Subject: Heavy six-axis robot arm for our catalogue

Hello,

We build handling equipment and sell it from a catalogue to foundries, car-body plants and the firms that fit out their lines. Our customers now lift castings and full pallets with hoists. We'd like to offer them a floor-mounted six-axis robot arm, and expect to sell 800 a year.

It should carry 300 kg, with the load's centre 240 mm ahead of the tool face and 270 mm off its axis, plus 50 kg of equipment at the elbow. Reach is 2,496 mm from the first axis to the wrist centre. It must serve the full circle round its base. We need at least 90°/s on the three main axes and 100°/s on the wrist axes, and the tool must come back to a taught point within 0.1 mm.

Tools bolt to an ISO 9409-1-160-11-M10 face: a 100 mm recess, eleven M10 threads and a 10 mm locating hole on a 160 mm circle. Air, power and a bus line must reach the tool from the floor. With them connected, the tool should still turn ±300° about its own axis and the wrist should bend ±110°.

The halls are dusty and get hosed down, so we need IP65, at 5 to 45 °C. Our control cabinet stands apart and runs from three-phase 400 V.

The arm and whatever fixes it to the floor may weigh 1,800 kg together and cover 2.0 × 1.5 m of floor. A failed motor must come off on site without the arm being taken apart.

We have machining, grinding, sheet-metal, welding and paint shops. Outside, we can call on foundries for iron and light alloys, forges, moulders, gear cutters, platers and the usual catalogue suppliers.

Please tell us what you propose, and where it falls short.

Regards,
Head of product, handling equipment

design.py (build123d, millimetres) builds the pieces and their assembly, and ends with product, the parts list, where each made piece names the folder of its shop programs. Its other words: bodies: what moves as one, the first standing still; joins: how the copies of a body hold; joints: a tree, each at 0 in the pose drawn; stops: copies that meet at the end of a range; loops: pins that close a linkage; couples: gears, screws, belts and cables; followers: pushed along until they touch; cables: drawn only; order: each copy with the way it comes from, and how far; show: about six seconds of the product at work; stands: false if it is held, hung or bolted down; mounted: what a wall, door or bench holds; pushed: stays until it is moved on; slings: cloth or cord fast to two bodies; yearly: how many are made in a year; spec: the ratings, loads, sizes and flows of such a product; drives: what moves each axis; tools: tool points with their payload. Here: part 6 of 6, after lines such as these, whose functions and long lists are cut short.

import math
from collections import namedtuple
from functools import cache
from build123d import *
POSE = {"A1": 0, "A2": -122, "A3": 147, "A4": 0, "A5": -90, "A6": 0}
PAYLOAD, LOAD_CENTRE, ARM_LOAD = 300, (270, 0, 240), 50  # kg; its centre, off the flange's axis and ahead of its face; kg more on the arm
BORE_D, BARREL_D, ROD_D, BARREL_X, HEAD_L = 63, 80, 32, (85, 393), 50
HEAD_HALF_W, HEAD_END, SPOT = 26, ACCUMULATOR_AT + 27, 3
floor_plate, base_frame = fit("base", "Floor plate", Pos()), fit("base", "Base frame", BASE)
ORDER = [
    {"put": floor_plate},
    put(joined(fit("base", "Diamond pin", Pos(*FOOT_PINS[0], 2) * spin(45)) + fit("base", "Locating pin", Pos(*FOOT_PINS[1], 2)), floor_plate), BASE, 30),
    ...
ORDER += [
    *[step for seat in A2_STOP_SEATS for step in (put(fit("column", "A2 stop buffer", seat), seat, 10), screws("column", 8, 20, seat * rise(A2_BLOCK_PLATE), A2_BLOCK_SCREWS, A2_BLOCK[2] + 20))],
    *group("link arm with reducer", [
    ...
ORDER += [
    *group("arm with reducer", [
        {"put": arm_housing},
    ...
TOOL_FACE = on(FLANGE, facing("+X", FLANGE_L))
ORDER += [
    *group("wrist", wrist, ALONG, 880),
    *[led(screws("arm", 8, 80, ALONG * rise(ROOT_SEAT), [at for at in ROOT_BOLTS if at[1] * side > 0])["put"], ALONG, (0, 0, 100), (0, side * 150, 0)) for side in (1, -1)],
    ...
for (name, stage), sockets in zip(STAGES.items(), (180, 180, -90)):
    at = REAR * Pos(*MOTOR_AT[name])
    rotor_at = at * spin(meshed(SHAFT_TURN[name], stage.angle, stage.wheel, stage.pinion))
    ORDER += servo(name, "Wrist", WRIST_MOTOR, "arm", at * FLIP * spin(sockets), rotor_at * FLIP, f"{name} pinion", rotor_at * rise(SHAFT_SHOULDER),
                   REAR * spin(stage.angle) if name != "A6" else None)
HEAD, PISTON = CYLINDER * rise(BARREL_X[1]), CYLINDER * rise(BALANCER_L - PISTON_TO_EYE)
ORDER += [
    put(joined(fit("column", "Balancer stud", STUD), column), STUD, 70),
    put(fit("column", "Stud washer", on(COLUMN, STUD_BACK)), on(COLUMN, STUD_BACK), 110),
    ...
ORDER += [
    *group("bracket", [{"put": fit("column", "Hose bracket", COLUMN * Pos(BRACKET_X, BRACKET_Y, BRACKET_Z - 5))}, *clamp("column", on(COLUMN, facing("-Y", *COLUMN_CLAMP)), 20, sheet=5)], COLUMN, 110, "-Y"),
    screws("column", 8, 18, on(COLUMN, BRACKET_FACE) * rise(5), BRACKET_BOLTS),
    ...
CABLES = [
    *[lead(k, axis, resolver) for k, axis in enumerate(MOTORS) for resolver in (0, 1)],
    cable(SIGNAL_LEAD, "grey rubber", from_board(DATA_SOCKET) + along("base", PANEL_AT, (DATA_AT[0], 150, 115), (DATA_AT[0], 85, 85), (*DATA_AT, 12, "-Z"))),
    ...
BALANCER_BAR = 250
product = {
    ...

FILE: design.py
    # Rails, all from the cabinet: six motor channels, 400 V three-phase, 40 A peak for A1 to A3 and 19 A peak for A4 to A6, and the brakes' 24 V,
    # 1.5 A each, through the motor connector (40 A contacts); 24 V 0.4 A through the data connector for the resolver board, which has a 1 A fuse and makes its own 5 V.
    # From that 5 V each resolver has an exciter of its own, 2 V rms and 17 mA at 10 kHz.
    # The other fuses and the overload protection are in the cabinet, whose two-channel stop circuit takes away motor and brake supply.
    # Each motor has one screened lead with three phases, earth and a brake pair from the motor connector: 15.5 mm with 4 mm2 cores for A1 to A3, 11.5 mm with 1.5 mm2 for A4 to A6.
    # A 6 mm lead (resolver and winding sensor) runs from each to its M12 plug on the board's box, whose pigtails go to J1 to J6. Two more join the data connector to J7
    # and the socket for the zeroing probe to J8.
    # From the earth stud one lead goes to the motor connector, one to the base frame, and one to the link arm, which carries the harness but no motor.
    # The 46 mm conduit guards the harness from the column to the arm. The tool's air, power and bus lines pass the three inlets and run in the 64 mm hose
    # to the tool changer's modules; inside the hose they are not drawn
    "cables": CABLES,
    "order": ORDER,
    "show": [{"move": {"A2": 40, "A3": -60, "A5": 60}, "seconds": 1.5}, {"move": {"A1": 50, "A2": 70, "A3": -75, "A5": 150}, "seconds": 1.5},
             {"move": {"A4": 45, "A6": -90}, "seconds": 1}, {"move": {"A1": -30, "A2": 35, "A3": -60, "A4": -30, "A5": 120, "A6": 30}, "seconds": 1.5},
             {"move": {axis: 0 for axis in POSE}, "seconds": 1.5}],
    "stands": False,
    "mounted": floor_plate,  # by four M24 anchors at its corners and eight M20 round the foot, which belong to the floor
    # 1120 kg for the robot, with 428 kg for the floor plate and 8 kg for the tool changer
    "spec": {"grams": 1556000, "volts": 400, "ip": 65, "mates": [["Tool flange-1", "PCD 160"]],
             "loads": [{"on": "Tool flange-1", "newtons": 9.81 * PAYLOAD, "at": list((TOOL_FACE * Pos(*LOAD_CENTRE)).position)}, {"on": "Arm housing-1", "newtons": 9.81 * ARM_LOAD},
                       {"in": "Balancer barrel-1", "bar": BALANCER_BAR}],
             "flows": [{"of": "oil", "bar": BALANCER_BAR, "in": list((HEAD * Pos(0, 16 + SPOT - HEAD_END, HEAD_L / 2)).position), "out": list((HEAD * Pos(0, 24, -20)).position), "open": {"balancer stroke": 0}, "bore": 5}]},
}
